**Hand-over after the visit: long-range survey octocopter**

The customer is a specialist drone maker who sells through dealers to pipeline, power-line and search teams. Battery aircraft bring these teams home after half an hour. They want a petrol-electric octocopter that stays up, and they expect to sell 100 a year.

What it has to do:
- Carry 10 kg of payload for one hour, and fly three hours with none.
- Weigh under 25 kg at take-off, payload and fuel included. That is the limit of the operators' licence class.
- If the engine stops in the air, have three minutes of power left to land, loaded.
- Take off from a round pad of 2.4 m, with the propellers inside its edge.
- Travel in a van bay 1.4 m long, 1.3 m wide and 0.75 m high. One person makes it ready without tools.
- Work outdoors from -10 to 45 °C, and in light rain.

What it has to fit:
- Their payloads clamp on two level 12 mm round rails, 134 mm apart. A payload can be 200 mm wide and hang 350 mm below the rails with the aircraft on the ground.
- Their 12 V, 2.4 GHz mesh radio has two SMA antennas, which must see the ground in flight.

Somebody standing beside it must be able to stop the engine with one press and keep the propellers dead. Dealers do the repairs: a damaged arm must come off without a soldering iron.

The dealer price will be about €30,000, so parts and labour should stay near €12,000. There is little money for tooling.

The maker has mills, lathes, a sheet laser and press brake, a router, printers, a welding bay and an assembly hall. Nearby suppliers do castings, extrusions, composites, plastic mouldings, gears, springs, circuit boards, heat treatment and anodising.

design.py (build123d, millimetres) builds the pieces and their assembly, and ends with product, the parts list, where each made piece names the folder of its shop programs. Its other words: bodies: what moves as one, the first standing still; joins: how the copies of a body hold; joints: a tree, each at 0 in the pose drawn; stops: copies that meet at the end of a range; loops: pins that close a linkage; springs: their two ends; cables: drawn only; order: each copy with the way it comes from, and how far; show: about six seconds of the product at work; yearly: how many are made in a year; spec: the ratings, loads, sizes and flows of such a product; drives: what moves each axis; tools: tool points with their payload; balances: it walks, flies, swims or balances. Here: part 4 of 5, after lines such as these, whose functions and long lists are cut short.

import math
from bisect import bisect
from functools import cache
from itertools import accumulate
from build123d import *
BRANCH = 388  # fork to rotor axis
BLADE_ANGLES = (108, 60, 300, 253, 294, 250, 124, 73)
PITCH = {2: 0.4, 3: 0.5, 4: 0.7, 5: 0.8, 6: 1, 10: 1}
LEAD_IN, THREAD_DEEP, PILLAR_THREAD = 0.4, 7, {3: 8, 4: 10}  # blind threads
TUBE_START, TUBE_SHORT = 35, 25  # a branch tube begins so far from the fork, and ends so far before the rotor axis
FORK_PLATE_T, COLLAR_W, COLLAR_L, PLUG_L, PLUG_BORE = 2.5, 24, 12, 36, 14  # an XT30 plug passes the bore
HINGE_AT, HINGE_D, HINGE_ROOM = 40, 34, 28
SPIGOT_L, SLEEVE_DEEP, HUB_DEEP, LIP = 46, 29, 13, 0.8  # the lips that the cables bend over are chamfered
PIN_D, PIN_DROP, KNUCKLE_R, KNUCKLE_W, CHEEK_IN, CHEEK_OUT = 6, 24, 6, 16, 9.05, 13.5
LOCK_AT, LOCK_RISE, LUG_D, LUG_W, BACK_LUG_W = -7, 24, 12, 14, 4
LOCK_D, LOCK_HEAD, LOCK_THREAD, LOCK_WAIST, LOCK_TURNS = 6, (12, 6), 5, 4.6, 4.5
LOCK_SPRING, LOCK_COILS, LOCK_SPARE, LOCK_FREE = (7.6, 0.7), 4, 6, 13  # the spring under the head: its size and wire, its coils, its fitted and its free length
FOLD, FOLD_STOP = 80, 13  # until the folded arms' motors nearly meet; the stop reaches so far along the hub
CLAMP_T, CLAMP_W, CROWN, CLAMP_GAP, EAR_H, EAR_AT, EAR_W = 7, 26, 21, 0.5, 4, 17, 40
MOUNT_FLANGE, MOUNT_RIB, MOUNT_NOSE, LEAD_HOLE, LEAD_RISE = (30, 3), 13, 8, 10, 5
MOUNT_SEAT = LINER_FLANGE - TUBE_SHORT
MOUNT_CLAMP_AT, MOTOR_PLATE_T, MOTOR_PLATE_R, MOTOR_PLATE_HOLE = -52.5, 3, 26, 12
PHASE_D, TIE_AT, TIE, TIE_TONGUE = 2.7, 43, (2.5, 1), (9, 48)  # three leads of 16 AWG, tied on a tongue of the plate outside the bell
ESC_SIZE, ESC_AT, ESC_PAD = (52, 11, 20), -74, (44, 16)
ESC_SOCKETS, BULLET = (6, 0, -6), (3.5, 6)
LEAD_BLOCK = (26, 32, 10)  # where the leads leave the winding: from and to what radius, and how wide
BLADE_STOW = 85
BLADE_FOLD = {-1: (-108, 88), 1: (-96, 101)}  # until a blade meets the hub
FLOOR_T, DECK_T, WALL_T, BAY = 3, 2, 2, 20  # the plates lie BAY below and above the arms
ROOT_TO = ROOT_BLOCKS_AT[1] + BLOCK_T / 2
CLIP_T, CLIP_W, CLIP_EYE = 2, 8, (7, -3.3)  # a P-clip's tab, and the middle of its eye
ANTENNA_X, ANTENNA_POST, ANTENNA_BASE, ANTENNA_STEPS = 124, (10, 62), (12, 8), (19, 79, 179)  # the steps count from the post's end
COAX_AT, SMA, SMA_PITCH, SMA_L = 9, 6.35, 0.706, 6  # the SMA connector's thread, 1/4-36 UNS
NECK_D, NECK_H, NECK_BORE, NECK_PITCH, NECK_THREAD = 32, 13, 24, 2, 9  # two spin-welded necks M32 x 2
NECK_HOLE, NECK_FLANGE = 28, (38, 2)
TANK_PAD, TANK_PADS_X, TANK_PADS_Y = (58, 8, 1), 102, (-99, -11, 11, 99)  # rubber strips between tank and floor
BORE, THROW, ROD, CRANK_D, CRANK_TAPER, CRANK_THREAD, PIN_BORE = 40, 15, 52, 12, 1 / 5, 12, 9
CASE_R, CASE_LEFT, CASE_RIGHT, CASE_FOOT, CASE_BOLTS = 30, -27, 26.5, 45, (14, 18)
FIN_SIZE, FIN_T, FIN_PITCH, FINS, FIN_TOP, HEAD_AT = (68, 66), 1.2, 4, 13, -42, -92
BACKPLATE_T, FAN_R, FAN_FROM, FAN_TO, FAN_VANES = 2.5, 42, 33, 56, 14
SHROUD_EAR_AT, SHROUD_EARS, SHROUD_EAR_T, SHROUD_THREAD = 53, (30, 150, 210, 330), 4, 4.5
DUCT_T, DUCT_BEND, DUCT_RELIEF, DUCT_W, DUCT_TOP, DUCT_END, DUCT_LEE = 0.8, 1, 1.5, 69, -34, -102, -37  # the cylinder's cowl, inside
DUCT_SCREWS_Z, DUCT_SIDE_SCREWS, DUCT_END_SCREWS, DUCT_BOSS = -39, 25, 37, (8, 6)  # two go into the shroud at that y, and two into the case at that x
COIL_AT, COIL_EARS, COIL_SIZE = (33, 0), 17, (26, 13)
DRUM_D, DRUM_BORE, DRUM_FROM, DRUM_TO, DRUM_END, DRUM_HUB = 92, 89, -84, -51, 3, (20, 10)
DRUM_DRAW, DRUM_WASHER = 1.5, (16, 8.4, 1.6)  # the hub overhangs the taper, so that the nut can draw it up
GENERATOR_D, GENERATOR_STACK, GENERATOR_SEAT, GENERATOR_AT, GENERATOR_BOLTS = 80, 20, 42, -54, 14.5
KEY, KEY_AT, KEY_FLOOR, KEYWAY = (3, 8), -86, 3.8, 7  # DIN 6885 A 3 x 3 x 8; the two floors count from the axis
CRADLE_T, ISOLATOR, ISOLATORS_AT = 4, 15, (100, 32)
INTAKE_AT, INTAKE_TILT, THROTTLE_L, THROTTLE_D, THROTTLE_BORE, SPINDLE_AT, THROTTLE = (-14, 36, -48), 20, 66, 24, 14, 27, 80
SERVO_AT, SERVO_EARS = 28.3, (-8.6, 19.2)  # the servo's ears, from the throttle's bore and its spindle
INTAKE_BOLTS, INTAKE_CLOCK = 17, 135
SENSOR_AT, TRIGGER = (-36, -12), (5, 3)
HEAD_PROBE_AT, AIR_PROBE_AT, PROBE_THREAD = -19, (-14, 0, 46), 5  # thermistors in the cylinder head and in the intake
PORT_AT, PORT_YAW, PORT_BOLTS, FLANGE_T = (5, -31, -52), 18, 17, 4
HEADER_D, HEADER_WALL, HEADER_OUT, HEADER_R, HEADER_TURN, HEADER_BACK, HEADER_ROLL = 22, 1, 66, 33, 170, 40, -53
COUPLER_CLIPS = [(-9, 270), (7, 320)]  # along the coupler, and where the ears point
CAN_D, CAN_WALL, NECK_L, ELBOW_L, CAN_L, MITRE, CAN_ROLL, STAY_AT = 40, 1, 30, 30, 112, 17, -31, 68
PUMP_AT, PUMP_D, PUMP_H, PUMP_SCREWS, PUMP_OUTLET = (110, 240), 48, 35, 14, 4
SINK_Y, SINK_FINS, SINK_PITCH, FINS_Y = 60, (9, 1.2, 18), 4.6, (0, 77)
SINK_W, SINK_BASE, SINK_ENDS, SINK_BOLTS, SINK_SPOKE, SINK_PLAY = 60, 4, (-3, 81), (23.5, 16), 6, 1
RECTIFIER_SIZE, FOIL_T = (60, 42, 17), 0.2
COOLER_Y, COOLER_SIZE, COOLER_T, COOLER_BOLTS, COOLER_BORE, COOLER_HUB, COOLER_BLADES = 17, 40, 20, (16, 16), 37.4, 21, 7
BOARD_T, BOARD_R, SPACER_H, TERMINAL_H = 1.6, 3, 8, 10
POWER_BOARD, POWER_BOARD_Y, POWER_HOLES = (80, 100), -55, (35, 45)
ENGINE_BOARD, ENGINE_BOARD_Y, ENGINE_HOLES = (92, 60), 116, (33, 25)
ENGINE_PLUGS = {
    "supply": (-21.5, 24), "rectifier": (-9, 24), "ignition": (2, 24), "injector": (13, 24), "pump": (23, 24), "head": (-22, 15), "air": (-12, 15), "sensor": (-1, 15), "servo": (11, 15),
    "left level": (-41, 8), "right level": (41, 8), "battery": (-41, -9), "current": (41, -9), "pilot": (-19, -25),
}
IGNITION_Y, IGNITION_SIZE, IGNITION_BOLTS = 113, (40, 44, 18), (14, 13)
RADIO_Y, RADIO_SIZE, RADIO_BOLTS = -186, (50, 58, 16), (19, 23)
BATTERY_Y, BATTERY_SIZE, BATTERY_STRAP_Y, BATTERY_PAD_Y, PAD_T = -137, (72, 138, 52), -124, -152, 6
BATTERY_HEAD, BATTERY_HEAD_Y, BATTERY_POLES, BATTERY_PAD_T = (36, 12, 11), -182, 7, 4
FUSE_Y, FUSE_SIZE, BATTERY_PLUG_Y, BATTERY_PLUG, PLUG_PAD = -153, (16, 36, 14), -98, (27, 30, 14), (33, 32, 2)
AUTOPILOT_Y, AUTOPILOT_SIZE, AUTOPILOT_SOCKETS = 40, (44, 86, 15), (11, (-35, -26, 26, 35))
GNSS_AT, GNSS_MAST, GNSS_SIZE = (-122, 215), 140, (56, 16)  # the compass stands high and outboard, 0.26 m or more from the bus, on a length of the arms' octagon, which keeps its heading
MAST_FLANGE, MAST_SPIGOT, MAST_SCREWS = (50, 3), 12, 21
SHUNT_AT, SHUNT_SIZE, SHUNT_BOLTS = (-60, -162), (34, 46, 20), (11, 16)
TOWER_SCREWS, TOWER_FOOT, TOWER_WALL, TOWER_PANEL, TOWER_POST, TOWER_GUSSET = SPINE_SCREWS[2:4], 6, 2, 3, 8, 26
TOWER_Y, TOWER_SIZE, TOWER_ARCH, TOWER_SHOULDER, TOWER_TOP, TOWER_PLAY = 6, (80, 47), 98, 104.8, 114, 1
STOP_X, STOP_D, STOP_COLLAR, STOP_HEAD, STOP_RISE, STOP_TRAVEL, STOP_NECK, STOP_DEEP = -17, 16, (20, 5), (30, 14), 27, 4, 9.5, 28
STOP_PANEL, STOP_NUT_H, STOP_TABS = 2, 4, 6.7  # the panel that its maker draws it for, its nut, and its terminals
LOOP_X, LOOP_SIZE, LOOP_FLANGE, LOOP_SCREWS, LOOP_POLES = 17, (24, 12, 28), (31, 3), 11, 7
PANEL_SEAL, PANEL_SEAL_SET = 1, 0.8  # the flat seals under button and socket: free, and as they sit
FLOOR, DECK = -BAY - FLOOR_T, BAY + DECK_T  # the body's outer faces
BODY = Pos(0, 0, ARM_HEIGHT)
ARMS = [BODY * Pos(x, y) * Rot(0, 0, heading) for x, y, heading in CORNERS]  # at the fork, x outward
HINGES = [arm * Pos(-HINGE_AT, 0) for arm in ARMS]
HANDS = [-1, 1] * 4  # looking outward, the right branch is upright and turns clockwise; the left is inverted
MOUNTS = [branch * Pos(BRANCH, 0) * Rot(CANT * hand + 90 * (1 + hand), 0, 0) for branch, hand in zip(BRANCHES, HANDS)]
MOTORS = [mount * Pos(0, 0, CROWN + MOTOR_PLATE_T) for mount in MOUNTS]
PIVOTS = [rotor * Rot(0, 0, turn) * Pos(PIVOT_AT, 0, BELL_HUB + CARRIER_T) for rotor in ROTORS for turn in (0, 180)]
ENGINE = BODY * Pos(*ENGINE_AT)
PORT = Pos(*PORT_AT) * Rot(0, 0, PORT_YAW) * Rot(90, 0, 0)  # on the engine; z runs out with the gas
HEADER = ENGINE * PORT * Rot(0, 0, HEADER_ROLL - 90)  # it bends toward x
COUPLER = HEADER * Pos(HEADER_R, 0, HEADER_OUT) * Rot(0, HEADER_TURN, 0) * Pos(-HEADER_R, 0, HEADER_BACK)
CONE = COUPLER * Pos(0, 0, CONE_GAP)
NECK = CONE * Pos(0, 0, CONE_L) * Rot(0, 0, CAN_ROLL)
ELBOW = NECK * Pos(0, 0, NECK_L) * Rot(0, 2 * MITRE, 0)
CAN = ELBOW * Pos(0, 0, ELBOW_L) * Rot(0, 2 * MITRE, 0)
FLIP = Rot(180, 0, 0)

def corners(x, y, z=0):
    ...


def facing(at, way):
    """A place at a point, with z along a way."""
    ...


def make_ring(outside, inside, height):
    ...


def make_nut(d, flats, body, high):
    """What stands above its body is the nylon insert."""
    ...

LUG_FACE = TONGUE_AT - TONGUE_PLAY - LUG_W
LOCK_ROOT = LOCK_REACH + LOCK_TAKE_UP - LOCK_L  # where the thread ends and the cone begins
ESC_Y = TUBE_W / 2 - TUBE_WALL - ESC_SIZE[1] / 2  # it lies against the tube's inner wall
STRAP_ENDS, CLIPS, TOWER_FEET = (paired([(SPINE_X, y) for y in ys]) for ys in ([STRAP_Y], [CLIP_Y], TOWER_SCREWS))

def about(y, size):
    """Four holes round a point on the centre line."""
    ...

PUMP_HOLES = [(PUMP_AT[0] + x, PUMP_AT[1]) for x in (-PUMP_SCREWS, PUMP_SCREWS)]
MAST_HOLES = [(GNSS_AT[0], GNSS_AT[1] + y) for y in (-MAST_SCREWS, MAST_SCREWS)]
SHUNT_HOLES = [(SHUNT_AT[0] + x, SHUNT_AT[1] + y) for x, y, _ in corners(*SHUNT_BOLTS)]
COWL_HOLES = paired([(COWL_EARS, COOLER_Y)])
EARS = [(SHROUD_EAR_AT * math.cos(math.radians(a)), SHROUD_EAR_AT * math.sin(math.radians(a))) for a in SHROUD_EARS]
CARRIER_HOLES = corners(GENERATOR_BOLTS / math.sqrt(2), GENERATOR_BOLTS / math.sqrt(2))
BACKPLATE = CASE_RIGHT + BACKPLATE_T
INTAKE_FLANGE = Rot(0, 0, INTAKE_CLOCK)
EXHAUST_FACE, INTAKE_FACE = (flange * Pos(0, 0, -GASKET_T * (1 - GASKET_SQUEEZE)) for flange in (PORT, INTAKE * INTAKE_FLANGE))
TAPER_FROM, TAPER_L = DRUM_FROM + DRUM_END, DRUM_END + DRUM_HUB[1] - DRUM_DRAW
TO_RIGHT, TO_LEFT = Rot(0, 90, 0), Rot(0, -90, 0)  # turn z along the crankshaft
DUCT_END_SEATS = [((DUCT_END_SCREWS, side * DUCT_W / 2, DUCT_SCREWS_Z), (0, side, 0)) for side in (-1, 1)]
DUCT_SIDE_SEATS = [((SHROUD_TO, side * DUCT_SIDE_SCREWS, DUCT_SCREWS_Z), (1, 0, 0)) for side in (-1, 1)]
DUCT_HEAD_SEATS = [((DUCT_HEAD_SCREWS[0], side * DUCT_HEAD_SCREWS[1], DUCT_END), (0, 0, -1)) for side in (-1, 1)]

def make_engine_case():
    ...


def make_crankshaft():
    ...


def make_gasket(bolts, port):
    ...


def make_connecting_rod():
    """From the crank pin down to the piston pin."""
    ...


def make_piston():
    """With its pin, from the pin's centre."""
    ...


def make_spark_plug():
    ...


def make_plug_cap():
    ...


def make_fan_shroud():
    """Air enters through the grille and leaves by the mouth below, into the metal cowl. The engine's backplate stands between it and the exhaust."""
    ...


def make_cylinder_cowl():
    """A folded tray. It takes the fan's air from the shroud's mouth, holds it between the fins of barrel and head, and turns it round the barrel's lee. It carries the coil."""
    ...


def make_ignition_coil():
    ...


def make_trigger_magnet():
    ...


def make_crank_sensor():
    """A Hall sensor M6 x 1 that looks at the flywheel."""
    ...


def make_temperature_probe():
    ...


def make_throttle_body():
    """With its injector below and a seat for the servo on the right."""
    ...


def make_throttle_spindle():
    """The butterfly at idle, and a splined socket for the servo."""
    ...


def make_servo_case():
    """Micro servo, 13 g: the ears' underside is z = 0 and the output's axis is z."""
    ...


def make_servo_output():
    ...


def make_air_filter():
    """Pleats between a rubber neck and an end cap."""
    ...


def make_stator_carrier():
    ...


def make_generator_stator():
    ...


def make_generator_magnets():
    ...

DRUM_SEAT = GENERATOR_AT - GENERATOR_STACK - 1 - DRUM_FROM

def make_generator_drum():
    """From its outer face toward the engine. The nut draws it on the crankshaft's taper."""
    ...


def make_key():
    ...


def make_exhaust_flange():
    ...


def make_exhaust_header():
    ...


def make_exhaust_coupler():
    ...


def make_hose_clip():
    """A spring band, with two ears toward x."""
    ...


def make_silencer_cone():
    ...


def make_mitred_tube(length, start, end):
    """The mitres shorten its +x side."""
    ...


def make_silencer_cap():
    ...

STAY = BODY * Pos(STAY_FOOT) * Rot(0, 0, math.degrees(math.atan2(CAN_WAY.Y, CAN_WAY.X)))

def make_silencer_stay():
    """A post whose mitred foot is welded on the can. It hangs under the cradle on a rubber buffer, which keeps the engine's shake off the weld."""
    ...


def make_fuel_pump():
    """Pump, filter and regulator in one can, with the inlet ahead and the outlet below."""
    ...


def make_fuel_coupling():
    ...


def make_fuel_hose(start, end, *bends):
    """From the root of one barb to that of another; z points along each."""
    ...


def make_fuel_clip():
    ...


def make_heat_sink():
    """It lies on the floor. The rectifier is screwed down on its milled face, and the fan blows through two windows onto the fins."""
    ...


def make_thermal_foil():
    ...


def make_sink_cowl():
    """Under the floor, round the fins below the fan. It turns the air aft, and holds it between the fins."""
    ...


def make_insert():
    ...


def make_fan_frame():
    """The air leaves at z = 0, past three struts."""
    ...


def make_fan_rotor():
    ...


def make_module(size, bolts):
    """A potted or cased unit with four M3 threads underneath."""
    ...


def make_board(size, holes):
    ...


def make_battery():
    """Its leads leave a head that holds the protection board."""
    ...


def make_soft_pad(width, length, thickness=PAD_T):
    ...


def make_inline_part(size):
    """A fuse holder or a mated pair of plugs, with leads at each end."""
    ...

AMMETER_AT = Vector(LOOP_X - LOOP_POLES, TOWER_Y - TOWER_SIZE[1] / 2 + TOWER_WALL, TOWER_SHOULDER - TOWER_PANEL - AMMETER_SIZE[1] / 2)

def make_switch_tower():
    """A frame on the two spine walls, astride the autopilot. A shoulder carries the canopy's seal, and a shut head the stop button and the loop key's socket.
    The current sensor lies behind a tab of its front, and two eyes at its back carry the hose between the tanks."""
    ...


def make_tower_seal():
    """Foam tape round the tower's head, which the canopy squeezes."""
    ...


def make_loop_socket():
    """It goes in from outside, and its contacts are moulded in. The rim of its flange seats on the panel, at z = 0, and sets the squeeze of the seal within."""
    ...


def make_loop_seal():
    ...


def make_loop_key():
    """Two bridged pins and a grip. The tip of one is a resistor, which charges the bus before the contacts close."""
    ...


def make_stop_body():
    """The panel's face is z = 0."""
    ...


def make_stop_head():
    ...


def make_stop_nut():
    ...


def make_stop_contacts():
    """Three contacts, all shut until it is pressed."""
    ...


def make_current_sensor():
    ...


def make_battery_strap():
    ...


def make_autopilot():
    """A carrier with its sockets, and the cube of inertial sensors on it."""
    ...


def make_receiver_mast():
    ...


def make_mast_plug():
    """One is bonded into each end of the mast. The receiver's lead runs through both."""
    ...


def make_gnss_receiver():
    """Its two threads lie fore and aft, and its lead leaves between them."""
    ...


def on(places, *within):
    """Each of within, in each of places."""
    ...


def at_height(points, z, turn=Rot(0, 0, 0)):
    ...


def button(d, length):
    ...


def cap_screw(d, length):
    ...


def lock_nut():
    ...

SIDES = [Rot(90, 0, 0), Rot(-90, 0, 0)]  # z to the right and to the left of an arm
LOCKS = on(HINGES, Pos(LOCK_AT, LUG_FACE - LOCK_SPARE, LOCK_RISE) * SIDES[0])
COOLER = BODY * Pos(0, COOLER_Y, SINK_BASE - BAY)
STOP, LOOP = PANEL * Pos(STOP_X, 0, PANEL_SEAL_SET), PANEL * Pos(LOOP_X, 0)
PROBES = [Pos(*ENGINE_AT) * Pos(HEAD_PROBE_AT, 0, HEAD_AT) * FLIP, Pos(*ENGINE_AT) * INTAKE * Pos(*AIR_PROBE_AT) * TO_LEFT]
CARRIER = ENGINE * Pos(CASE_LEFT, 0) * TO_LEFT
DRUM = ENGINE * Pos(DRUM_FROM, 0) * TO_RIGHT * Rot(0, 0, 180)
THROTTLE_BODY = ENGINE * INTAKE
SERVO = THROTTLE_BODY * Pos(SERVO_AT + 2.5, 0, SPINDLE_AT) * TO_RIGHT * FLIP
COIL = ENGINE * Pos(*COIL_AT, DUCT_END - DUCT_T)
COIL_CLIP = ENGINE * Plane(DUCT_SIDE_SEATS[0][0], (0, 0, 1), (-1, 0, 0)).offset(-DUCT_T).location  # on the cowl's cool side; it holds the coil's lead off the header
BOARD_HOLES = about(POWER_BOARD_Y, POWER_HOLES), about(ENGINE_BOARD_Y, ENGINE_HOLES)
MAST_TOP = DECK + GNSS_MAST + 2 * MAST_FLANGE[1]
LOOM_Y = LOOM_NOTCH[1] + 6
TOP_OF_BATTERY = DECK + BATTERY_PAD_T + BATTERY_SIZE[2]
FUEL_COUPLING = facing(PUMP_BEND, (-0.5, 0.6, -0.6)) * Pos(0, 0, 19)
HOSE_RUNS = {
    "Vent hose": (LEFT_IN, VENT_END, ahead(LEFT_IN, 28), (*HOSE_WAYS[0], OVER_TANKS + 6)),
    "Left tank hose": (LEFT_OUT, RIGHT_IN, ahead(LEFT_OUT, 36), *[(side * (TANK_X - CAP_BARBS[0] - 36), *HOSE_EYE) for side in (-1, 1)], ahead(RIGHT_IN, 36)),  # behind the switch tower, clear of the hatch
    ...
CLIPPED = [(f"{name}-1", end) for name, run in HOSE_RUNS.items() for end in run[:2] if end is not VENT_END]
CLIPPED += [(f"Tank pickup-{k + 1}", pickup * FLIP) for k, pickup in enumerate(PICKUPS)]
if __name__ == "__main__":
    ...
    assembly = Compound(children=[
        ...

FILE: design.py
        *[place * cap_screw(4, 12) for place in on([ENGINE], *[Pos(*at) for at in corners(*CASE_BOLTS, CASE_FOOT + CRADLE_T)])],  # Cradle screw
        ENGINE * make_engine_case(),  # Engine case-1
        ENGINE * make_crankshaft(),  # Crankshaft-1
        ENGINE * Pos(FAN_FROM, *SENSOR_AT) * TO_RIGHT * make_trigger_magnet(),  # Trigger magnet-1
        ENGINE * Pos(0, 0, -THROW) * make_connecting_rod(),  # Connecting rod-1
        ENGINE * Pos(0, 0, -THROW - ROD) * make_piston(),  # Piston-1
        ENGINE * Pos(0, 0, HEAD_AT) * make_spark_plug(),  # Spark plug-1
        ENGINE * Pos(0, 0, HEAD_AT) * make_plug_cap(),  # Plug cap-1
        ENGINE * make_fan_shroud(),  # Fan shroud-1
        *[place * cap_screw(3, 8) for place in [ENGINE * Pos(BACKPLATE + SHROUD_EAR_T, y, z) * TO_RIGHT for y, z in EARS] + [COIL_CLIP * FLIP * Pos(0, 0, CLIP_T)]],  # Shroud screw
        *[ENGINE * facing(*seat) * make_insert() for seat in DUCT_SIDE_SEATS],  # Shroud insert
        ENGINE * make_cylinder_cowl(),  # Cylinder cowl-1
        *[ENGINE * facing(*seat) * Pos(0, 0, DUCT_T) * cap_screw(3, 6) for seat in DUCT_END_SEATS + DUCT_SIDE_SEATS[1:] + DUCT_HEAD_SEATS],  # Cylinder cowl screw
        COIL * make_ignition_coil(),  # Ignition coil-1
        *[COIL * Pos(0, y, DUCT_T) * button(3, 8) for y in (-COIL_EARS, COIL_EARS)],  # Coil screw
        ENGINE * Pos(CASE_RIGHT, *SENSOR_AT) * TO_LEFT * make_crank_sensor(),  # Crank sensor-1
        *[BODY * place * make_temperature_probe() for place in PROBES],  # Temperature probe
        ENGINE * INTAKE_FACE * make_gasket(INTAKE_BOLTS, THROTTLE_BORE),  # Intake gasket-1
        THROTTLE_BODY * make_throttle_body(),  # Throttle body-1
        THROTTLE_BODY * Pos(0, 0, SPINDLE_AT) * make_throttle_spindle(),  # Throttle spindle-1
        *[place * cap_screw(4, 12) for place in on([THROTTLE_BODY * INTAKE_FLANGE], *[Pos(x, 0, FLANGE_T) for x in (-INTAKE_BOLTS, INTAKE_BOLTS)]) + on([ENGINE * PORT], *[Pos(x, 0, FLANGE_T) for x in (-PORT_BOLTS, PORT_BOLTS)])],  # Flange screw
        SERVO * make_servo_case(),  # Throttle servo case-1
        SERVO * make_servo_output(),  # Throttle servo output-1
        *[SERVO * Pos(-x, 0) * FLIP * cap_screw(2, 8) for x in SERVO_EARS],  # Servo screw
        THROTTLE_BODY * Pos(0, 0, THROTTLE_L) * make_air_filter(),  # Air filter-1
        THROTTLE_BODY * Pos(0, 0, THROTTLE_L - 6.5) * Rot(0, 0, 90) * make_hose_clip(),  # Filter clamp-1
        CARRIER * make_stator_carrier(),  # Stator carrier-1
        *[CARRIER * Pos(x, y, FLANGE_T) * cap_screw(4, 12) for x, y, _ in CARRIER_HOLES],  # Stator screw
        ENGINE * Pos(GENERATOR_AT, 0) * TO_LEFT * make_generator_stator(),  # Generator stator-1
        DRUM * make_generator_drum(),  # Generator drum-1
        DRUM * Pos(0, 0, DRUM_SEAT) * make_generator_magnets(),  # Generator magnets-1
        ENGINE * Pos(KEY_AT, 0, KEY_FLOOR) * make_key(),  # Drum key-1
        DRUM * FLIP * Pos(0, 0, DRUM_HUB[1]) * make_ring(*DRUM_WASHER),  # Drum washer-1
        DRUM * FLIP * Pos(0, 0, DRUM_HUB[1] + DRUM_WASHER[2]) * make_nut(8, 13, 6.8, 6.8),  # Drum nut-1
        ENGINE * EXHAUST_FACE * make_gasket(PORT_BOLTS, HEADER_D - 2 * HEADER_WALL),  # Exhaust gasket-1
        ENGINE * PORT * make_exhaust_flange(),  # Exhaust flange-1
        HEADER * make_exhaust_header(),  # Exhaust header-1
        COUPLER * make_exhaust_coupler(),  # Exhaust coupler-1
        *[COUPLER * Pos(0, 0, z) * Rot(0, 0, turn) * make_hose_clip() for z, turn in COUPLER_CLIPS],  # Coupler clamp
        CONE * make_silencer_cone(),  # Silencer cone-1
        NECK * make_mitred_tube(NECK_L, 0, MITRE),  # Silencer neck-1
        ELBOW * make_mitred_tube(ELBOW_L, MITRE, MITRE),  # Silencer elbow-1
        CAN * make_mitred_tube(CAN_L, MITRE, 0),  # Silencer can-1
        CAN * Pos(0, 0, CAN_L) * make_silencer_cap(),  # Silencer cap-1
        STAY * make_silencer_stay(),  # Silencer stay-1
        BODY * Pos(*PUMP_AT, FLOOR) * make_fuel_pump(),  # Fuel pump-1
        *[place * button(3, 8) for place in at_height(PUMP_HOLES, -BAY)],  # Pump screw
        BODY * make_fuel_hose(*HOSE_RUNS["Vent hose"]),  # Vent hose-1
        BODY * make_fuel_hose(*HOSE_RUNS["Left tank hose"]),  # Left tank hose-1
        BODY * make_fuel_hose(*HOSE_RUNS["Right tank hose"]),  # Right tank hose-1
        BODY * make_fuel_hose(*HOSE_RUNS["Pump hose"]),  # Pump hose-1
        BODY * FUEL_COUPLING * make_fuel_coupling(),  # Fuel coupling-1
        BODY * make_fuel_hose(*HOSE_RUNS["Injector hose"]),  # Injector hose-1
        *[BODY * end * Pos(0, 0, 1) * make_fuel_clip() for _, end in CLIPPED],  # Fuel clip
        BODY * Pos(0, 0, -BAY) * make_heat_sink(),  # Heat sink-1

        BODY * Pos(0, SINK_Y, SINK_BASE - BAY) * make_thermal_foil(),  # Thermal foil-1
        BODY * Pos(0, SINK_Y, SINK_BASE + FOIL_T - BAY) * make_module(RECTIFIER_SIZE, SINK_BOLTS),  # Starter rectifier-1
        *[place * button(3, 12) for place in at_height(about(SINK_Y, SINK_BOLTS), FLOOR, FLIP) + at_height(COWL_HOLES, SINK_BASE - BAY)],  # Sink screw
        BODY * Pos(0, 0, FLOOR) * make_sink_cowl(),  # Sink cowl-1
        *[place * make_insert() for place in at_height(COWL_HOLES, FLOOR)],  # Cowl insert
        COOLER * make_fan_frame(),  # Sink fan frame-1
        COOLER * make_fan_rotor(),  # Sink fan rotor-1
        *[COOLER * Pos(*at) * button(3, 25) for at in corners(*COOLER_BOLTS, COOLER_T)],  # Fan screw
        BODY * Pos(0, IGNITION_Y, -BAY) * make_module(IGNITION_SIZE, IGNITION_BOLTS),  # Ignition module-1
        BODY * Pos(0, RADIO_Y, -BAY) * make_module(RADIO_SIZE, RADIO_BOLTS),  # Mesh radio-1
        *[place * button(3, 8) for place in at_height(about(IGNITION_Y, IGNITION_BOLTS) + about(RADIO_Y, RADIO_BOLTS), FLOOR, FLIP)],  # Module screw
        BODY * Pos(0, POWER_BOARD_Y, SPACER_H - BAY) * make_board(POWER_BOARD, POWER_HOLES),  # Power board-1
        BODY * Pos(0, ENGINE_BOARD_Y, DECK + SPACER_H) * make_board(ENGINE_BOARD, ENGINE_HOLES),  # Engine board-1
        *[place * make_ring(6, 3.2, SPACER_H) for place in at_height(BOARD_HOLES[0], -BAY) + at_height(BOARD_HOLES[1], DECK)],  # Board spacer
        *[place * button(3, 18) for place in at_height(BOARD_HOLES[0], FLOOR, FLIP) + at_height(BOARD_HOLES[1], BAY, FLIP)],  # Board screw
        *[place * lock_nut() for place in at_height(BOARD_HOLES[0], SPACER_H - BAY + BOARD_T) + at_height(BOARD_HOLES[1], DECK + SPACER_H + BOARD_T)],  # Board nut
        BODY * Pos(0, BATTERY_PAD_Y, DECK) * make_soft_pad(56, 84, BATTERY_PAD_T),  # Battery pad-1
        BODY * Pos(0, BATTERY_Y, DECK + BATTERY_PAD_T) * make_battery(),  # Battery-1
        BODY * Pos(BATTERY_POLES, FUSE_Y, TOP_OF_BATTERY) * make_inline_part(FUSE_SIZE),  # Battery fuse-1
        BODY * Pos(0, BATTERY_PLUG_Y, TOP_OF_BATTERY) * make_soft_pad(*PLUG_PAD),  # Plug pad-1
        BODY * Pos(0, BATTERY_PLUG_Y, TOP_OF_BATTERY + PLUG_PAD[2]) * make_inline_part(BATTERY_PLUG),  # Battery plug-1
        BODY * Pos(0, BATTERY_STRAP_Y, DECK) * make_battery_strap(),  # Battery strap-1
        BODY * Pos(0, TOWER_Y, DECK) * make_switch_tower(),  # Switch tower-1
        *[place * button(3, 10) for place in at_height(TOWER_FEET, DECK + TOWER_PANEL)],  # Tower screw
        BODY * Pos(0, TOWER_Y, TOWER_SHOULDER) * make_tower_seal(),  # Tower seal-1
        *[LOOP * Pos(0, y) * make_insert() for y in (-LOOP_SCREWS, LOOP_SCREWS)],  # Tower insert
        LOOP * make_loop_seal(),  # Loop socket seal-1
        LOOP * make_loop_socket(),  # Loop socket-1
        LOOP * Pos(0, 0, LOOP_FLANGE[1]) * make_loop_key(),  # Loop key-1
        *[LOOP * Pos(0, y, LOOP_FLANGE[1]) * button(3, 8) for y in (-LOOP_SCREWS, LOOP_SCREWS)],  # Loop screw
        STOP * Pos(0, 0, -(PANEL_SEAL + PANEL_SEAL_SET) / 2) * make_ring(STOP_COLLAR[0], STOP_D, PANEL_SEAL),  # Stop button seal-1
        STOP * make_stop_body(),  # Stop button body-1
        STOP * make_stop_head(),  # Stop button head-1
        STOP * Pos(0, 0, STOP_PANEL - TOWER_PANEL - PANEL_SEAL_SET) * make_stop_nut(),  # Stop button nut-1
        STOP * make_stop_contacts(),  # Stop button contacts-1
        BODY * Pos(AMMETER_AT) * SIDES[1] * make_current_sensor(),  # Current sensor-1
        BODY * Pos(0, AUTOPILOT_Y, DECK) * make_soft_pad(40, 76),  # Autopilot pad-1
        BODY * Pos(0, AUTOPILOT_Y, DECK + PAD_T) * make_autopilot(),  # Autopilot-1
        BODY * Pos(*SHUNT_AT, DECK) * make_module(SHUNT_SIZE, SHUNT_BOLTS),  # Shunt regulator-1
        *[place * button(3, 8) for place in at_height(SHUNT_HOLES, BAY, FLIP)],  # Shunt screw
        BODY * Pos(*GNSS_AT, DECK + MAST_FLANGE[1]) * make_receiver_mast(),  # Receiver mast-1
        *[place * make_mast_plug() for place in at_height([GNSS_AT], DECK) + at_height([GNSS_AT], MAST_TOP, FLIP)],  # Mast plug
        *[place * button(3, 10) for place in at_height(MAST_HOLES, BAY, FLIP)],  # Mast screw
        *[place * lock_nut() for place in at_height(MAST_HOLES, DECK + MAST_FLANGE[1])],  # Mast nut
        *[place * button(3, 8) for place in at_height(MAST_HOLES, MAST_TOP - MAST_FLANGE[1], FLIP)],  # Receiver screw
        BODY * Pos(*GNSS_AT, MAST_TOP) * make_gnss_receiver(),  # Satellite receiver-1
    ])


# ================================================================ Product

def some(name, per=1, k=0):
    """The k-th run of per copies."""
    return [f"{name}-{k * per + n + 1}" for n in range(per)]


def one(name, k=0):
    return f"{name}-{k + 1}"


def point(place, at=(0, 0, 0)):
    return [round(v, 3) for v in (place * Pos(*at)).position]


def heading(place, way=(0, 0, 1)):
    return [round(v, 6) for v in ((place * Pos(*way)).position - place.position).normalized()]


def thread(d, at, way, length, male=False, pitch=None):
    return {"male": male, "d": d, "pitch": pitch or PITCH[d], "from": list(at), "to": list(Vector(at) + Vector(way) * length)}


def bought(name, material, finish, grams, **more):
    return {"bought": name, "material": material, "finish": finish, "grams": grams, **more}


UP, DOWN, OUT, IN, LEFT, RIGHT = (0, 0, 1), (0, 0, -1), (1, 0, 0), (-1, 0, 0), (0, 1, 0), (0, -1, 0)
ANODISED, TUBE_GREY, BLACK, RED, BLUE = "#1b1c1f anodised", "#2a2b2e plastic", "#1b1c1f paint", "#b3202a plastic", "#4660c8 plastic"
MADE = {
    ("phenolic laminate", "#2c2b2d plastic"): ["Floor plate", "Nose wall", "Motor plate"],
    ("phenolic laminate", "#a8a48a plastic"): ["Bulkhead"],
    ("aluminium 6061-T6", ANODISED): [
        "Deck plate", "Spine wall", "Standoff", "Root block", "Root end block", "Rail hanger", "Leg clamp", "Leg cheek", "Leg socket", "Fork plate", "Right branch plug", "Left branch plug", "Motor bracket",
        "Tube liner", "Mount clamp", "Motor base", "Bearing spacer", "Motor bell", "Blade carrier", "Blade cap", "Front canopy lug", "Rear canopy lug", "Engine post", "Engine cradle", "Stator carrier", "Heat sink", "Mast plug", "Antenna post"],
    ("aluminium 5052-H32", ANODISED): ["Cylinder cowl"],
    ("aluminium 7075-T6", ANODISED): ["Hinge sleeve", "Fork hub", "Generator drum"],
    ("aluminium 6061-T6", "#74767a aluminium"): ["Silencer cone", "Silencer neck", "Silencer elbow", "Silencer can", "Silencer cap", "Silencer stay"],
    ("stainless steel 303", "stainless steel"): ["Motor shaft"],
    ("stainless steel 420", "blackened steel"): ["Hinge pin", "Lock screw"],
    ("stainless steel 304", BLACK): ["Exhaust flange", "Exhaust header"],
    ("stainless steel 304", "stainless steel"): ["Lock spring"],
    ("PA6-GF30", "#2b2b2e plastic"): ["Clockwise propeller blade", "Anticlockwise propeller blade"],
    ("ASA", "#eef0f2 plastic"): ["Canopy"],
    ("HDPE", "#e6e8e8 plastic"): ["Fuel tank"],
    ("PA12", "black plastic"): ["Fan shroud", "Opening guard", "Sink cowl", "Switch tower"],
    ("FR4", "green"): ["Power board", "Engine board"],
}
STANDARD = {  # every screw without a lock nut, and the drum nut, goes in with threadlocker, which no join names
    "ISO7380 M3x6": ["Lug screw"], "ISO7380 M3x10": ["Clip screw", "Carrier screw", "Tower screw", "Mast screw"], "ISO7380 M3x12": ["Motor screw", "Sink screw"],
    "ISO7380 M3x8": ["Floor screw", "Deck screw", "Root screw", "Cheek screw", "Fork screw", "Bracket screw", "Plate screw", "Strap screw", "Coil screw", "Pump screw", "Module screw", "Shunt screw", "Receiver screw", "Loop screw"],
    "ISO7380 M3x18": ["Board screw"], "ISO7380 M3x25": ["Fan screw"],
    "ISO7380 M4x8": ["Isolator screw", "Socket screw"], "ISO7380 M4x10": ["Post screw"], "ISO7380 M4x12": ["Pivot screw"], "ISO7380 M5x8": ["Shaft screw"], "ISO10642 M3x10": ["Sunk screw"],
    "ISO4762 M2x8": ["Servo screw"], "ISO4762 M3x6": ["Cylinder cowl screw"], "ISO4762 M3x8": ["Leg clamp screw", "Mount clamp screw", "Shroud screw"], "ISO4762 M3x10": ["Root bolt"], "ISO4762 M3x12": ["Pinch screw"],
    "ISO4762 M4x12": ["Cradle screw", "Flange screw", "Stator screw"], "ISO10511 M3": ["Strap nut", "Board nut", "Mast nut"], "ISO4032 M8": ["Drum nut"],
    "ISO7089 M4": ["Isolator washer"], "ISO7089 M8": ["Drum washer"], "DIN6799 5": ["Pin clip"], "INSERT M3x5.7": ["Cowl insert", "Shroud insert", "Tower insert"], "FOOT 10x3": ["Canopy foot"],
    "BEARING 688": ["Bearing outer ring", "Bearing inner ring"],
}
STAINLESS = ("ISO", "DIN")
CORE = "two-stroke engine core 38 cc, 2.85 kW at 11000 rpm"
MOTOR = "frameless brushless outrunner motor 6808, 110 KV, 50 V, 30 A"
GENERATOR = "frameless brushless starter generator 8020, 50 V, 2.6 kW, heat class H"
BUFFER = "silicone rubber buffer mount 15 x 15 M4, stud 10 mm and tapped hole"
INJECTION = "throttle body 14 mm with injector 12 V"
SERVO_UNIT = "micro servo 13 g, 5 V, 0.18 N m"
COOLER_UNIT = "axial fan 40 x 40 x 20 with brushless motor, 12 V 3.4 W, 26 m3/h"
STOP_UNIT = "emergency stop button 16 mm, 30 mm head, twist release, 3 NC, IP65"
LOOP_UNIT = "anti-spark loop key and sealed panel socket, 8 mm contacts, 60 V, 110 A, 300 A peak, IP67"
CARBON = "carbon fibre composite"
CASE_THREADS = (
    [thread(4, at, DOWN, 11) for at in corners(*CASE_BOLTS, CASE_FOOT)] + [thread(4, (CASE_LEFT, y, z), OUT, 11) for y, z, _ in CARRIER_HOLES] + [thread(3, (BACKPLATE, y, z), IN, SHROUD_THREAD) for y, z in EARS]
    + [thread(4, point(place, (side * bolts, 0, 0)), heading(place, DOWN), 10) for place, bolts in ((EXHAUST_FACE, PORT_BOLTS), (INTAKE_FACE, INTAKE_BOLTS)) for side in (-1, 1)]
    + [thread(3, at, -Vector(out), DUCT_BOSS[1]) for at, out in DUCT_END_SEATS + DUCT_HEAD_SEATS]
    + [thread(10, (0, 0, HEAD_AT), UP, 8), thread(6, (CASE_RIGHT, *SENSOR_AT), OUT, BACKPLATE_T), thread(4, (HEAD_PROBE_AT, 0, HEAD_AT), UP, PROBE_THREAD + 1.5)])
CAP_THREADS = [thread(NECK_D, (0, 0, 0), DOWN, NECK_THREAD, pitch=NECK_PITCH)]

pieces = {name: {"folder": name.lower().replace(" ", "_"), "material": material, "finish": finish} for (material, finish), names in MADE.items() for name in names}
pieces |= {name: {"bought": size} | ({"finish": "stainless steel"} if size.startswith(STAINLESS) else {}) for size, names in STANDARD.items() for name in names}
pieces["Lock screw"]["threads"] = [thread(LOCK_D, (0, 0, LOCK_ROOT), UP, LOCK_THREAD, male=True)]
pieces["Hinge sleeve"]["threads"] = [thread(LOCK_D, (LOCK_AT, LUG_FACE, LOCK_RISE), LEFT, LUG_W)]
pieces |= {
    "Root tube": bought("carbon fibre tube, octagon 20 x 30 x 1, cut to length", CARBON, TUBE_GREY, 26),
    "Branch tube": bought("carbon fibre tube, octagon 20 x 30 x 1, cut to length and drilled", CARBON, TUBE_GREY, 44),
    "Leg": bought("carbon fibre tube 18 x 15, cut to length", CARBON, TUBE_GREY, 52),
    "Payload rail": bought("carbon fibre tube 12 x 10, cut to length", CARBON, TUBE_GREY, 17.5),
    "Hinge bush": bought("flanged composite bush 6 x 8 x 8, flange 12", "mild steel strip with sintered bronze and PTFE lining", "tin-plated steel", 1.8),
    "Keeper pin": bought("stainless slotted spring pin ISO 8752-C 2 x 10", "stainless steel 420", "stainless steel", 0.15, flexible=True),
    "Lead tie": bought("cable tie 2.5 x 100, nylon, 80 N", "PA6", "black plastic", 0.3, flexible=True),
    **{f"{name} grommet": bought(f"NBR grommet 12 x 8 with flanges of 14, {panel} mm panel", "rubber NBR", "black rubber", 0.7, flexible=True) for name, panel in (("Floor", FLOOR_T), ("Deck", DECK_T))},
    "Foot": bought("rubber ferrule for tube 18", "rubber", "black rubber", 10),
    "Rail plug": bought("ribbed plug for tube 12 x 1", "TPE", "black plastic", 1),
    "Hub grommet": bought("rubber cable sleeve for a hole of 18", "rubber EPDM", "black rubber", 1.8),
    "Branch grommet": bought("rubber cable sleeve for a hole of 14", "rubber EPDM", "black rubber", 0.4),
    "Motor grommet": bought("rubber cable sleeve for a hole of 10", "rubber EPDM", "black rubber", 1.2),
    "Blade washer": bought("wave spring washer 8.4 x 16 x 0.3, 1.5 high, 60 N", "stainless spring steel 301", "stainless steel", 0.4, flexible=True),
    "Lead clip": bought("nylon P-clip 4 mm", "PA6", "black plastic", 0.5),
    "Antenna socket": bought("SMA antenna base with M3 stud", "brass", "nickel", 9, threads=[thread(3, (0, 0, 0), UP, 6, True), thread(SMA, (0, 0, -ANTENNA_BASE[1]), DOWN, SMA_L, True, SMA_PITCH)]),
    "Antenna": bought("gooseneck antenna 2.4 GHz, 4 dBi, SMA", "PA6", "black plastic", 30, threads=[thread(SMA, (0, 0, -ANTENNA_BASE[1]), DOWN, SMA_L, False, SMA_PITCH)]),
    "Speed controller": bought("brushless speed controller 6S to 14S, 60 V, 40 A, opto-isolated PWM input", "aluminium", BLACK, 28),
    "Controller pad": bought("self-adhesive silicone foam pad 10 mm", "foam", "black foam", 1.5),
    "Edge trim": bought("self-adhesive rubber edge trim for a sheet of 2", "rubber EPDM", "black rubber", 1),
    "Motor stator": bought(MOTOR, "electrical steel M270-35A", "#d9a02a paint", 125),
    "Motor magnets": bought(MOTOR, "steel", "blackened steel", 34),
    "Canopy knob": bought("thumb screw M3x6 with plastic head", "PA6", "black plastic", 1.2, threads=[thread(3, (0, 0, 0), DOWN, 6, male=True)]),
    "Tank neck": bought("spin-weld tank neck M32 x 2", "HDPE", "#e6e8e8 plastic", 5.5, threads=[thread(NECK_D, (0, 0, NECK_H), DOWN, NECK_H - NECK_FLANGE[1], True, NECK_PITCH)]),
    "Tank cap": bought("fuel tank cap M32 x 2 with two barbs, roll-over valve and level probe 5 V", "acetal (POM)", "black plastic", 19, threads=CAP_THREADS),
    "Filler cap": bought("sealed fuel filler cap M32 x 2", "acetal (POM)", "black plastic", 9, threads=CAP_THREADS),
    "Cap seal": bought("flat seal 32 x 25 x 1.5, FKM", "rubber FKM", "black rubber", 0.9),
    "Tank pickup": bought("fuel pickup hose 5 x 3, FKM, with felt clunk filter", "rubber FKM", "black rubber", 10, flexible=True),
    "Tank pad": bought("self-adhesive NBR strip 8 x 1, cut to length", "rubber NBR", "black rubber", 0.6),
    **{f"{name} trim": bought("self-adhesive NBR edge trim for a sheet of 2, cut to length", "rubber NBR", "black rubber", grams) for name, grams in (("Side", 3.2), ("End", 0.6))},
    "Fuel clip": bought("snap hose clip for fuel hose 5", "stainless steel 304", "stainless steel", 0.3, flexible=True),
    "Temperature probe": bought("thermistor probe M4, 10 kOhm, 250 C", "brass", "brass", 2, threads=[thread(4, (0, 0, 0), DOWN, PROBE_THREAD, male=True)]),
    "Tank strap": bought("two-part hook and loop strap 18 mm with eyelets", "webbing", "black fabric", 6, flexible=True),
    "Isolator stud": bought(BUFFER, "steel", "zinc steel", 2.9, threads=[thread(4, (0, 0, 0), DOWN, 10, male=True)]),
    "Isolator rubber": bought(BUFFER, "silicone", "black rubber", 2.4, flexible=True),
    "Isolator nut": bought(BUFFER, "steel", "zinc steel", 2.3, threads=[thread(4, (0, 0, ISOLATOR), DOWN, 4)]),
    "Engine case": bought(CORE, "aluminium A380", "#55585c paint", 850, threads=CASE_THREADS),
    "Crankshaft": bought(CORE, "steel", "blackened steel", 420, threads=[thread(8, (TAPER_FROM - TAPER_L, 0, 0), IN, CRANK_THREAD, True, 1.25)]),
    "Trigger magnet": bought(CORE, "neodymium", "nickel", 0.5),
    "Connecting rod": bought(CORE, "steel", "steel", 30),
    "Piston": bought(CORE, "aluminium", "aluminium", 50),
    "Intake gasket": bought("fibre gasket 0.8 mm for an intake flange, bolts 34 apart", "aramid fibre", "#5b6b5a plastic", 1),
    "Exhaust gasket": bought("graphite gasket 0.8 mm for an exhaust flange, bolts 34 apart, 550 C", "graphite", "dark grey plastic", 1),
    "Spark plug": bought("spark plug M10 x 1, CM-6", "steel", "nickel", 14, threads=[thread(10, (0, 0, 0), UP, 8, male=True)]),
    "Plug cap": bought("spark plug cap, silicone, 5 kOhm", "silicone", RED, 10),
    "Ignition coil": bought("ignition coil 12 V for capacitor discharge", "PBT-GF30", "black plastic", 45, threads=[thread(3, (0, y, 0), DOWN, 8) for y in (-COIL_EARS, COIL_EARS)]),
    "Crank sensor": bought("Hall sensor M6, 5 V", "brass", BLACK, 4, threads=[thread(6, (0, 0, 0), DOWN, BACKPLATE_T + 3, male=True)]),
    "Throttle body": bought(INJECTION, "aluminium", BLACK, 85, threads=[thread(2, (SERVO_AT, 0, SPINDLE_AT + z), IN, 7) for z in SERVO_EARS] + [thread(4, AIR_PROBE_AT, OUT, PROBE_THREAD + 1.5)]),
    "Throttle spindle": bought(INJECTION, "brass", "brass", 5),
    "Throttle servo case": bought(SERVO_UNIT, "ABS", "black plastic", 12),
    "Throttle servo output": bought(SERVO_UNIT, "brass", "brass", 1),
    "Air filter": bought("pleated air filter with rubber neck 24", "rubber", "#7c1c22 plastic", 24),
    "Generator stator": bought(GENERATOR, "electrical steel M270-35A", "copper", 480),
    "Generator magnets": bought(GENERATOR, "steel", "blackened steel", 170),
    "Drum key": bought("parallel key DIN 6885 A 3 x 3 x 8", "steel C45", "steel", 0.5),
    "Exhaust coupler": bought("silicone exhaust coupler for tube 22, 260 C", "silicone", BLUE, 10),
    "Coupler clamp": bought("spring band hose clip 30", "spring steel", BLUE, 2.4),
    "Filter clamp": bought("spring band hose clip 30", "spring steel", BLACK, 2.4),
    "Fuel pump": bought("petrol pump 12 V 6 W with filter and 3 bar regulator", "aluminium", BLACK, 95, threads=[thread(3, (x, 0, 0), DOWN, 7) for x in (-PUMP_SCREWS, PUMP_SCREWS)]),
    **{f"{name} hose": bought("fuel hose 5 x 3, polyurethane, black, 10 bar", "TPU", "black plastic", grams) for name, grams in (("Vent", 3), ("Left tank", 5.6), ("Right tank", 6.6))},
    "Pump hose": bought("fuel hose 5 x 3, polyurethane, 10 bar", "TPU", "#9a9c86 plastic", 0.6),
    "Injector hose": bought("fuel hose 5 x 3, FKM, 10 bar", "rubber FKM", "black rubber", 2.8),
    "Fuel coupling": bought("barbed union for fuel hose 5 x 3", "aluminium", "#2a78b8 anodised", 1.5),
    "Starter rectifier": bought("three-phase active rectifier and starter 50 V 60 A, current limit set by CAN", "aluminium", BLACK, 110, threads=[thread(3, at, UP, 8) for at in corners(*SINK_BOLTS)]),
    "Thermal foil": bought("graphite thermal interface foil 0.2 mm, 10 W/m K", "graphite", "dark grey plastic", 0.6),
    "Sink fan frame": bought(COOLER_UNIT, "PBT-GF30", "black plastic", 19),
    "Sink fan rotor": bought(COOLER_UNIT, "PBT-GF30", "dark grey plastic", 12),
    "Ignition module": bought("capacitor discharge ignition module 12 V 5 W", "aluminium", "aluminium", 55, threads=[thread(3, at, UP, 8) for at in corners(*IGNITION_BOLTS)]),
    "Mesh radio": bought("mesh radio 2.4 GHz, 12 V 8 W", "aluminium", BLACK, 70, threads=[thread(3, at, UP, 8) for at in corners(*RADIO_BOLTS)]),
    "Board spacer": bought("nylon spacer 6 x 3.2 x 8", "PA6", "black plastic", 0.2),
    "Battery pad": bought("self-adhesive foam pad 4 mm", "foam", "black foam", 2),
    "Battery": bought("lithium polymer battery 12S, 44.4 V, 4.5 Ah, 200 Wh, with protection board and thermistor", "lithium polymer", "#30343a plastic", 1300),
    "Battery fuse": bought("in-line holder with MIDI fuse 58 V 125 A", "PA6", "black plastic", 18),
    "Plug pad": bought("double-sided adhesive foam pad 2 mm", "foam", "black foam", 0.3),
    "Battery plug": bought("keyed plug and socket, 8 mm contacts, 60 V, 110 A, 300 A peak", "PA6", "black plastic", 26),
    "Loop socket": bought(LOOP_UNIT, "PA6", "black plastic", 20),
    "Loop socket seal": bought("flat flange seal 29 x 29 x 1, NBR", "rubber NBR", "black rubber", 0.7),
    "Stop button seal": bought("flat seal 20 x 16 x 1, NBR", "rubber NBR", "black rubber", 0.2),
    "Loop key": bought(LOOP_UNIT, "PA6", RED, 16),
    "Stop button body": bought(STOP_UNIT, "PA6", "black plastic", 5, threads=[thread(STOP_D, (0, 0, -0.5), DOWN, STOP_NECK - 0.5, True, 1)]),
    "Stop button head": bought(STOP_UNIT, "PA6", RED, 6),
    "Stop button nut": bought(STOP_UNIT, "PA6", "grey plastic", 1.5, threads=[thread(STOP_D, (0, 0, -STOP_PANEL), DOWN, STOP_NUT_H, pitch=1)]),
    "Stop button contacts": bought(STOP_UNIT, "PA6", "grey plastic", 5),
    "Current sensor": bought("through-hole Hall current sensor 250 A both ways, 5 V", "PBT-GF30", "black plastic", 12),
    "Tower seal": bought("self-adhesive closed-cell foam tape 6 x 6", "foam", "black foam", 1),
    "Battery strap": bought("hook and loop strap 18 mm", "webbing", "black fabric", 5, flexible=True),
    "Autopilot pad": bought("self-adhesive damping foam 6 mm", "foam", "black foam", 2),
    "Autopilot": bought("autopilot with inertial sensors and barometer, 5 V 3 W", "ABS", "#e07a1e plastic", 73),
    "Satellite receiver": bought("GNSS receiver with compass, 5 V 1 W, IP66", "ABS", "black plastic", 48, threads=[thread(3, (0, y, 0), UP, THREAD_DEEP) for y in (-MAST_SCREWS, MAST_SCREWS)]),
    "Receiver mast": bought("carbon fibre tube, octagon 20 x 30 x 1, cut to length", CARBON, TUBE_GREY, 19),
    "Shunt regulator": bought("shunt regulator 54 V with brake resistor 1 Ohm, 54 A for 0.5 s", "aluminium", "aluminium", 70, threads=[thread(3, at, UP, 8) for at in corners(*SHUNT_BOLTS)]),
}

# ---- What moves, and what is joined
HOSE_ENDS = {
    "Vent hose": ["Tank cap-1"], "Left tank hose": some("Tank cap", 2), "Right tank hose": ["Tank cap-2", "Fuel pump-1"],
    "Pump hose": ["Fuel pump-1", "Fuel coupling-1"], "Injector hose": ["Fuel coupling-1", "Throttle body-1"],
}
ARM_NAMES = ["front left", "front right", "rear right", "rear left"]
PLUGS = [one("Right branch plug" if hand < 0 else "Left branch plug", i // 2) for i, hand in enumerate(HANDS)]
BLADE_COPIES = [one("Clockwise propeller blade" if HANDS[n // 2] < 0 else "Anticlockwise propeller blade", n // 4 * 2 + n % 2) for n in range(16)]
PER_FORK = {"Fork hub": 1, "Hub grommet": 1, "Fork plate": 2, "Fork screw": 16, "Right branch plug": 1, "Left branch plug": 1, "Hinge pin": 1, "Pin clip": 1}
PER_BRANCH = {"Branch tube": 1, "Speed controller": 1, "Controller pad": 1, "Tube liner": 1, "Motor bracket": 1, "Bracket screw": 6, "Mount clamp": 2, "Mount clamp screw": 2, "Motor plate": 1, "Plate screw": 2, "Motor screw": 4,
              "Motor base": 1, "Motor stator": 1, "Lead tie": 1, "Branch grommet": 1, "Motor grommet": 1, "Bearing outer ring": 2}
PER_ROTOR = {"Motor bell": 1, "Motor magnets": 1, "Motor shaft": 1, "Shaft screw": 1, "Bearing inner ring": 2, "Bearing spacer": 1, "Blade carrier": 1, "Carrier screw": 4, "Blade cap": 1, "Pivot screw": 2, "Blade washer": 2}


def share(counts, k):
    return [copy for name, per in counts.items() for copy in some(name, per, k)]


def hinge(name, parent, body, place, way=UP, **more):
    return {"name": name, "type": "hinge", "on": parent, "moves": body, "at": point(place), "axis": heading(place, way), **more}


bodies = {
    "frame": ["Floor plate-1"],
    "crank": ["Crankshaft-1", "Trigger magnet-1", "Generator drum-1", "Generator magnets-1", "Drum key-1", "Drum washer-1", "Drum nut-1"], "connecting rod": ["Connecting rod-1"], "piston": ["Piston-1"],
    "butterfly": ["Throttle spindle-1", "Throttle servo output-1"], "fan rotor": ["Sink fan rotor-1"], "stop head": ["Stop button head-1"],
}
joints = [
    hinge("crankshaft", "frame", "crank", ENGINE, IN),
    hinge("big end", "crank", "connecting rod", ENGINE * Pos(0, 0, -THROW), OUT),
    {"name": "stroke", "type": "slide", "on": "frame", "moves": "piston", "at": point(ENGINE, (0, 0, -THROW - ROD)), "axis": UP, "range": [0, 2 * THROW]},
    hinge("throttle", "frame", "butterfly", THROTTLE_BODY * Pos(0, 0, SPINDLE_AT), OUT, range=[0, THROTTLE]),
    hinge("fan", "frame", "fan rotor", COOLER),
    {"name": "stop", "type": "slide", "on": "frame", "moves": "stop head", "at": point(STOP), "axis": DOWN, "range": [0, STOP_TRAVEL], "holds_by": ["Stop button head-1", "Stop button body-1"]},
]
drives = [
    {"joint": "crankshaft", "by": ["Generator stator-1", "Generator magnets-1"], "rated": 2.4, "peak": 5, "speed": 66000},  # it starts the engine; in flight the piston drives it
    {"joint": "throttle", "by": ["Throttle servo case-1", "Throttle servo output-1"], "rated": 0.06, "peak": 0.18, "speed": 500},
    {"joint": "fan", "by": ["Sink fan frame-1", "Sink fan rotor-1"], "rated": 0.0015, "peak": 0.003, "speed": 66000},
]
stops, springs, stowed = [], [], {}
for i, (hand, angle) in enumerate(zip(HANDS, BLADE_ANGLES)):  # for transport each hub is turned across its tube, and both blades are folded toward the fork
    turn = -hand * angle % 180 - 90
    side = 1 if (-hand * angle - turn) % 360 == 90 else -1
    stowed |= {f"propeller {i + 1}": turn, f"blade fold {2 * i + 1}": side * BLADE_STOW, f"blade fold {2 * i + 2}": -side * BLADE_STOW}
joins = [
    ["Opening guard-1", "Floor plate-1", "glue"], ["Edge trim-1", "Deck plate-1", "glue"], ["Plug cap-1", "Spark plug-1", "press"], ["Air filter-1", "Throttle body-1", "press"], ["Filter clamp-1", "Air filter-1", "clamp"],
    ["Throttle servo output-1", "Throttle spindle-1", "press"],  # a splined socket that slides on
    ["Generator stator-1", "Stator carrier-1", "glue"], ["Generator magnets-1", "Generator drum-1", "glue"],  # epoxy for 180 C
    ["Exhaust header-1", "Exhaust flange-1", "weld"], ["Silencer cone-1", "Silencer neck-1", "weld"], ["Silencer neck-1", "Silencer elbow-1", "weld"], ["Silencer elbow-1", "Silencer can-1", "weld"],
    ["Silencer cap-1", "Silencer can-1", "weld"], ["Silencer stay-1", "Silencer can-1", "weld"],
    ["Exhaust coupler-1", "Exhaust header-1", "press"], ["Exhaust coupler-1", "Silencer cone-1", "press"], *[[clip, "Exhaust coupler-1", "clamp"] for clip in some("Coupler clamp", 2)],
    *[[one(hose), end, "press"] for hose, ends in HOSE_ENDS.items() for end in ends], *[[one("Fuel clip", n), hose, "clamp"] for n, (hose, _) in enumerate(CLIPPED)],
    *[[wall, "Floor plate-1", "glue"] for wall in [*some("Bulkhead", 2), "Nose wall-1"]], *[[plug, "Receiver mast-1", "glue"] for plug in some("Mast plug", 2)], ["Deck grommet-3", "Deck plate-1", "snap"],
    *[[insert, host, "press"] for name, host in (("Cowl", "Sink cowl-1"), ("Shroud", "Fan shroud-1"), ("Tower", "Switch tower-1")) for insert in some(f"{name} insert", 2)],
    ["Loop key-1", "Loop socket-1", "press"], ["Plug pad-1", "Battery-1", "glue"], ["Battery plug-1", "Plug pad-1", "glue"], ["Tower seal-1", "Switch tower-1", "glue"], ["Current sensor-1", "Switch tower-1", "glue"],
    ["Battery strap-1", "Battery-1", "tie"],  # the straps close by hook and loop
    ["Battery pad-1", "Deck plate-1", "glue"], ["Battery fuse-1", "Battery-1", "glue"], ["Autopilot pad-1", "Deck plate-1", "glue"], ["Autopilot-1", "Autopilot pad-1", "glue"],
    *[[one("Rail hanger", n), one("Payload rail", n % 2), "glue"] for n in range(4)],
]
for k in range(2):
    joins += [[one("Rail plug", k), one("Payload rail", k), "press"], [one("Tank pickup", k), one("Tank cap", k), "press"], [one("Tank strap", k), one("Fuel tank", k), "tie"]]
    joins += [[neck, one("Fuel tank", k), "weld"] for neck in some("Tank neck", 2, k)]
    joins += [[strip, "Floor plate-1", "glue"] for strip in some("Tank pad", len(TANK_PADS_Y), k)] + [[trim, "Deck plate-1", "glue"] for trim in (one("Side trim", k), *some("End trim", 2, k))]
    joins += [[one("Canopy foot", k), one("Root tube", k), "glue"], *[[one(f"{name} grommet", k), f"{name} plate-1", "snap"] for name in ("Floor", "Deck")]]
for k, name in enumerate(ARM_NAMES):
    arm, lock, fold = f"{name} arm", f"{name} lock", f"{name} fold"
    bodies[arm] = share(PER_FORK, k) + share(PER_BRANCH, 2 * k) + share(PER_BRANCH, 2 * k + 1)
    bodies[f"{lock} screw"] = [one("Lock screw", k)]
    joints += [
        {"name": lock, "type": "screw", "on": "frame", "moves": f"{lock} screw", "at": point(LOCKS[k]), "axis": heading(LOCKS[k], DOWN), "pitch": PITCH[LOCK_D], "range": [-360 * LOCK_TURNS, 0]},
        hinge(fold, "frame", arm, HINGES[k] * Pos(0, 0, -PIN_DROP), LEFT, range=[0, FOLD], after=stowed | {lock: -360 * LOCK_TURNS}, holds_by=[one("Lock screw", k), one("Fork hub", k)]),
    ]
    stops += [{"joint": fold, "at": at, "between": [one("Fork hub", k), one("Hinge sleeve", k)]} for at in (0, FOLD)]
    stops += [{"joint": lock, "at": at, "between": [one("Lock screw", k), one(stop, k)]} for at, stop in ((0, "Fork hub"), (-360 * LOCK_TURNS, "Keeper pin"))]
    springs.append({"copy": one("Lock spring", k), "from": ["frame", point(LOCKS[k], (0, 0, -LOCK_SPARE))], "to": [f"{lock} screw", point(LOCKS[k])]})
    joins += [[one("Hinge sleeve", k), one("Root tube", k), "glue"], [one("Leg socket", k), one("Leg", k), "clamp"], [one("Foot", k), one("Leg", k), "press"], *[[bush, one("Hinge sleeve", k), "press"] for bush in some("Hinge bush", 2, k)]]
    joins += [[half, one("Root tube", k), "clamp"] for half in some("Leg clamp", 4, k)] + [[one(ring, k), one("Root tube", k), "glue"] for ring in ("Root block", "Root end block")]
    joins += [[one("Hub grommet", k), one("Fork hub", k), "press"], [one("Keeper pin", k), one("Hinge sleeve", k), "press"]]

for i, hand in enumerate(HANDS):
    rotor, tube = f"rotor {i + 1}", one("Branch tube", i)
    bodies[rotor] = share(PER_ROTOR, i)
    joints.append(hinge(f"propeller {i + 1}", f"{ARM_NAMES[i // 2]} arm", rotor, MOTORS[i], DOWN))
    drives.append({"joint": f"propeller {i + 1}", "by": [one("Motor stator", i), one("Motor magnets", i)], "rated": 1.2, "peak": 2.4, "speed": 24000})
    joins += [[PLUGS[i], tube, "glue"], [one("Controller pad", i), one("Speed controller", i), "glue"], *[[half, tube, "clamp"] for half in some("Mount clamp", 2, i)]]
    joins += [[one("Controller pad", i), tube, "clamp"]]  # wedged by the foam's squeeze
    joins += [[one("Motor stator", i), one("Motor base", i), "glue"], [one("Motor magnets", i), one("Motor bell", i), "glue"], [one("Motor shaft", i), one("Motor bell", i), "press"]]
    joins += [[one("Branch grommet", i), PLUGS[i], "press"], [one("Motor grommet", i), one("Motor bracket", i), "press"], [one("Lead tie", i), one("Motor plate", i), "tie"]]
    for n in (2 * i, 2 * i + 1):
        joins += [[one("Bearing outer ring", n), one("Motor base", i), "press"]]
        bodies[f"blade {n + 1}"] = [BLADE_COPIES[n]]
        joints.append(hinge(f"blade fold {n + 1}", rotor, f"blade {n + 1}", PIVOTS[n], range=list(BLADE_FOLD[hand]), holds_by=[one("Blade washer", n), BLADE_COPIES[n]]))


# ---- Wiring
BIGHT, WAVE, PLUG_H, MAIN_D = 9, 28, 13, 6.5


def cable(d, finish, *runs):
    """Each run is a body, a place and points in it. At each point the longer of its two stretches sets the way."""
    path = [(body, Vector(point(place, at))) for body, place, *points in runs for at in points]
    legs = [Vector(), *((b - a) * (b - a).length for (_, a), (_, b) in zip(path, path[1:])), Vector()]
    return {"d": d, "finish": finish, "through": [[body, list(at), [round(v, 4) for v in (before + after).normalized()]] for (body, at), before, after in zip(path, legs, legs[1:])]}


def loom(d, finish, *points):
    return cable(d, finish, ("frame", BODY, *points))


def power_plug(at, pole=0):
    """Out of a plug on the power board; pole is the way to its pin, along x."""
    x, y, z = at[0] + pole, at[1] + POWER_BOARD_Y, SPACER_H - BAY + BOARD_T
    return (x, y, z), (x, y, z + PLUG_H)


def engine_plug(name, x=None):
    """Out of a plug on the engine board, and down through the deck at x."""
    (a, b), z = ENGINE_PLUGS[name], DECK + SPACER_H + BOARD_T
    y = ENGINE_BOARD_Y + b
    down = () if x is None else (((a + x) / 2, (y + LOOM_Y + 2) / 2, z + 10 + (LOOM_Y + 2 - y) / 2), (x, LOOM_Y + 2, z + 10), (x, LOOM_Y, BAY - 2))
    return (a, y, z), (a, y, z + 10), *down


def pilot_plug(side, n):
    """Out of one of the autopilot's sockets."""
    x, y, z = side * AUTOPILOT_SOCKETS[0], AUTOPILOT_Y + AUTOPILOT_SOCKETS[1][n], DECK + PAD_T + AUTOPILOT_SIZE[2]
    return (x, y, z - 4), (x, y, z + 5)


def arm_cable(i, d, finish, start, rise):
    """From the power board through root tube, hinge, fork and branch to a speed controller, in a braided sleeve and with a plug at each end.
    It lies in a bight in the bay and in waves in the root tube, which the fold draws out."""
    k, hand = i // 2, HANDS[i]
    arm, y, (x0, y0, _) = f"{ARM_NAMES[k]} arm", 2.2 * hand, start[0]
    if k < 2:
        bay = [(x0 * 0.75, y0 - 9, 13 + rise / 2), (math.copysign(18, x0) + y, -108, 9 + rise)]
    else:
        lane = math.copysign(36, x0) - y
        bay = [((x0 + lane) / 2, y0 + 12, 13 + rise / 2), (lane, 20, 9 + rise), (lane, 60, 4 + rise), (lane, 96, 2 + rise)]
    waves = [(-ROOT_TO + 20 + WAVE * n, y, rise + BIGHT * (-1) ** n) for n in range(5)]
    root = [(-ROOT_TO - 10, y, rise), *waves, (-HINGE_AT - 68, y, rise - 6), (-HINGE_AT - 42, y, rise + 3), (-HINGE_AT - 14, y, rise - 6)]
    fork = [(HUB_DEEP + 3 - HINGE_AT, y, rise), (-6, y, rise)]
    branch = [(x - BRANCH, 0, -hand * rise) for x in (TUBE_START - COLLAR_L, TUBE_START + PLUG_L + 10)] + [(ESC_AT - ESC_SIZE[0] / 2, ESC_Y, -hand * rise)]
    return cable(d, finish, ("frame", BODY, *start, *bay), ("frame", ARMS[k], *root), (arm, ARMS[k], *fork), (arm, MOUNTS[i], *branch))


def phase_lead(i, n):
    """From a bullet socket of the controller through the bracket, and in a loop over the plate's tongue to the winding."""
    y, level = n * (PHASE_D + 0.1), CROWN + MOTOR_PLATE_T + PHASE_D / 2 + 0.05
    bunch = [(x, 1.6 * n, LEAD_RISE + (-0.9 if n else 1.8)) for x in (MOUNT_SEAT, MOUNT_NOSE)]
    loop = [(x + 3 * n, side + y, z - 2 * n * (z < CROWN)) for x, side, z in (SAGGING_LOOP if i % 4 == 3 else MOTOR_LOOP)]
    tied = [(x, y, level) for x in (TIE_TONGUE[1] + 4, TIE_AT + 2, LEAD_BLOCK[1])]
    return cable(PHASE_D, WIRE, (f"{ARM_NAMES[i // 2]} arm", MOUNTS[i], *[(ESC_AT + ESC_SIZE[0] / 2 - deep, ESC_Y, ESC_SOCKETS[abs(n) + (n > 0)]) for deep in (BULLET[1], -1)], *bunch, *loop, *tied))
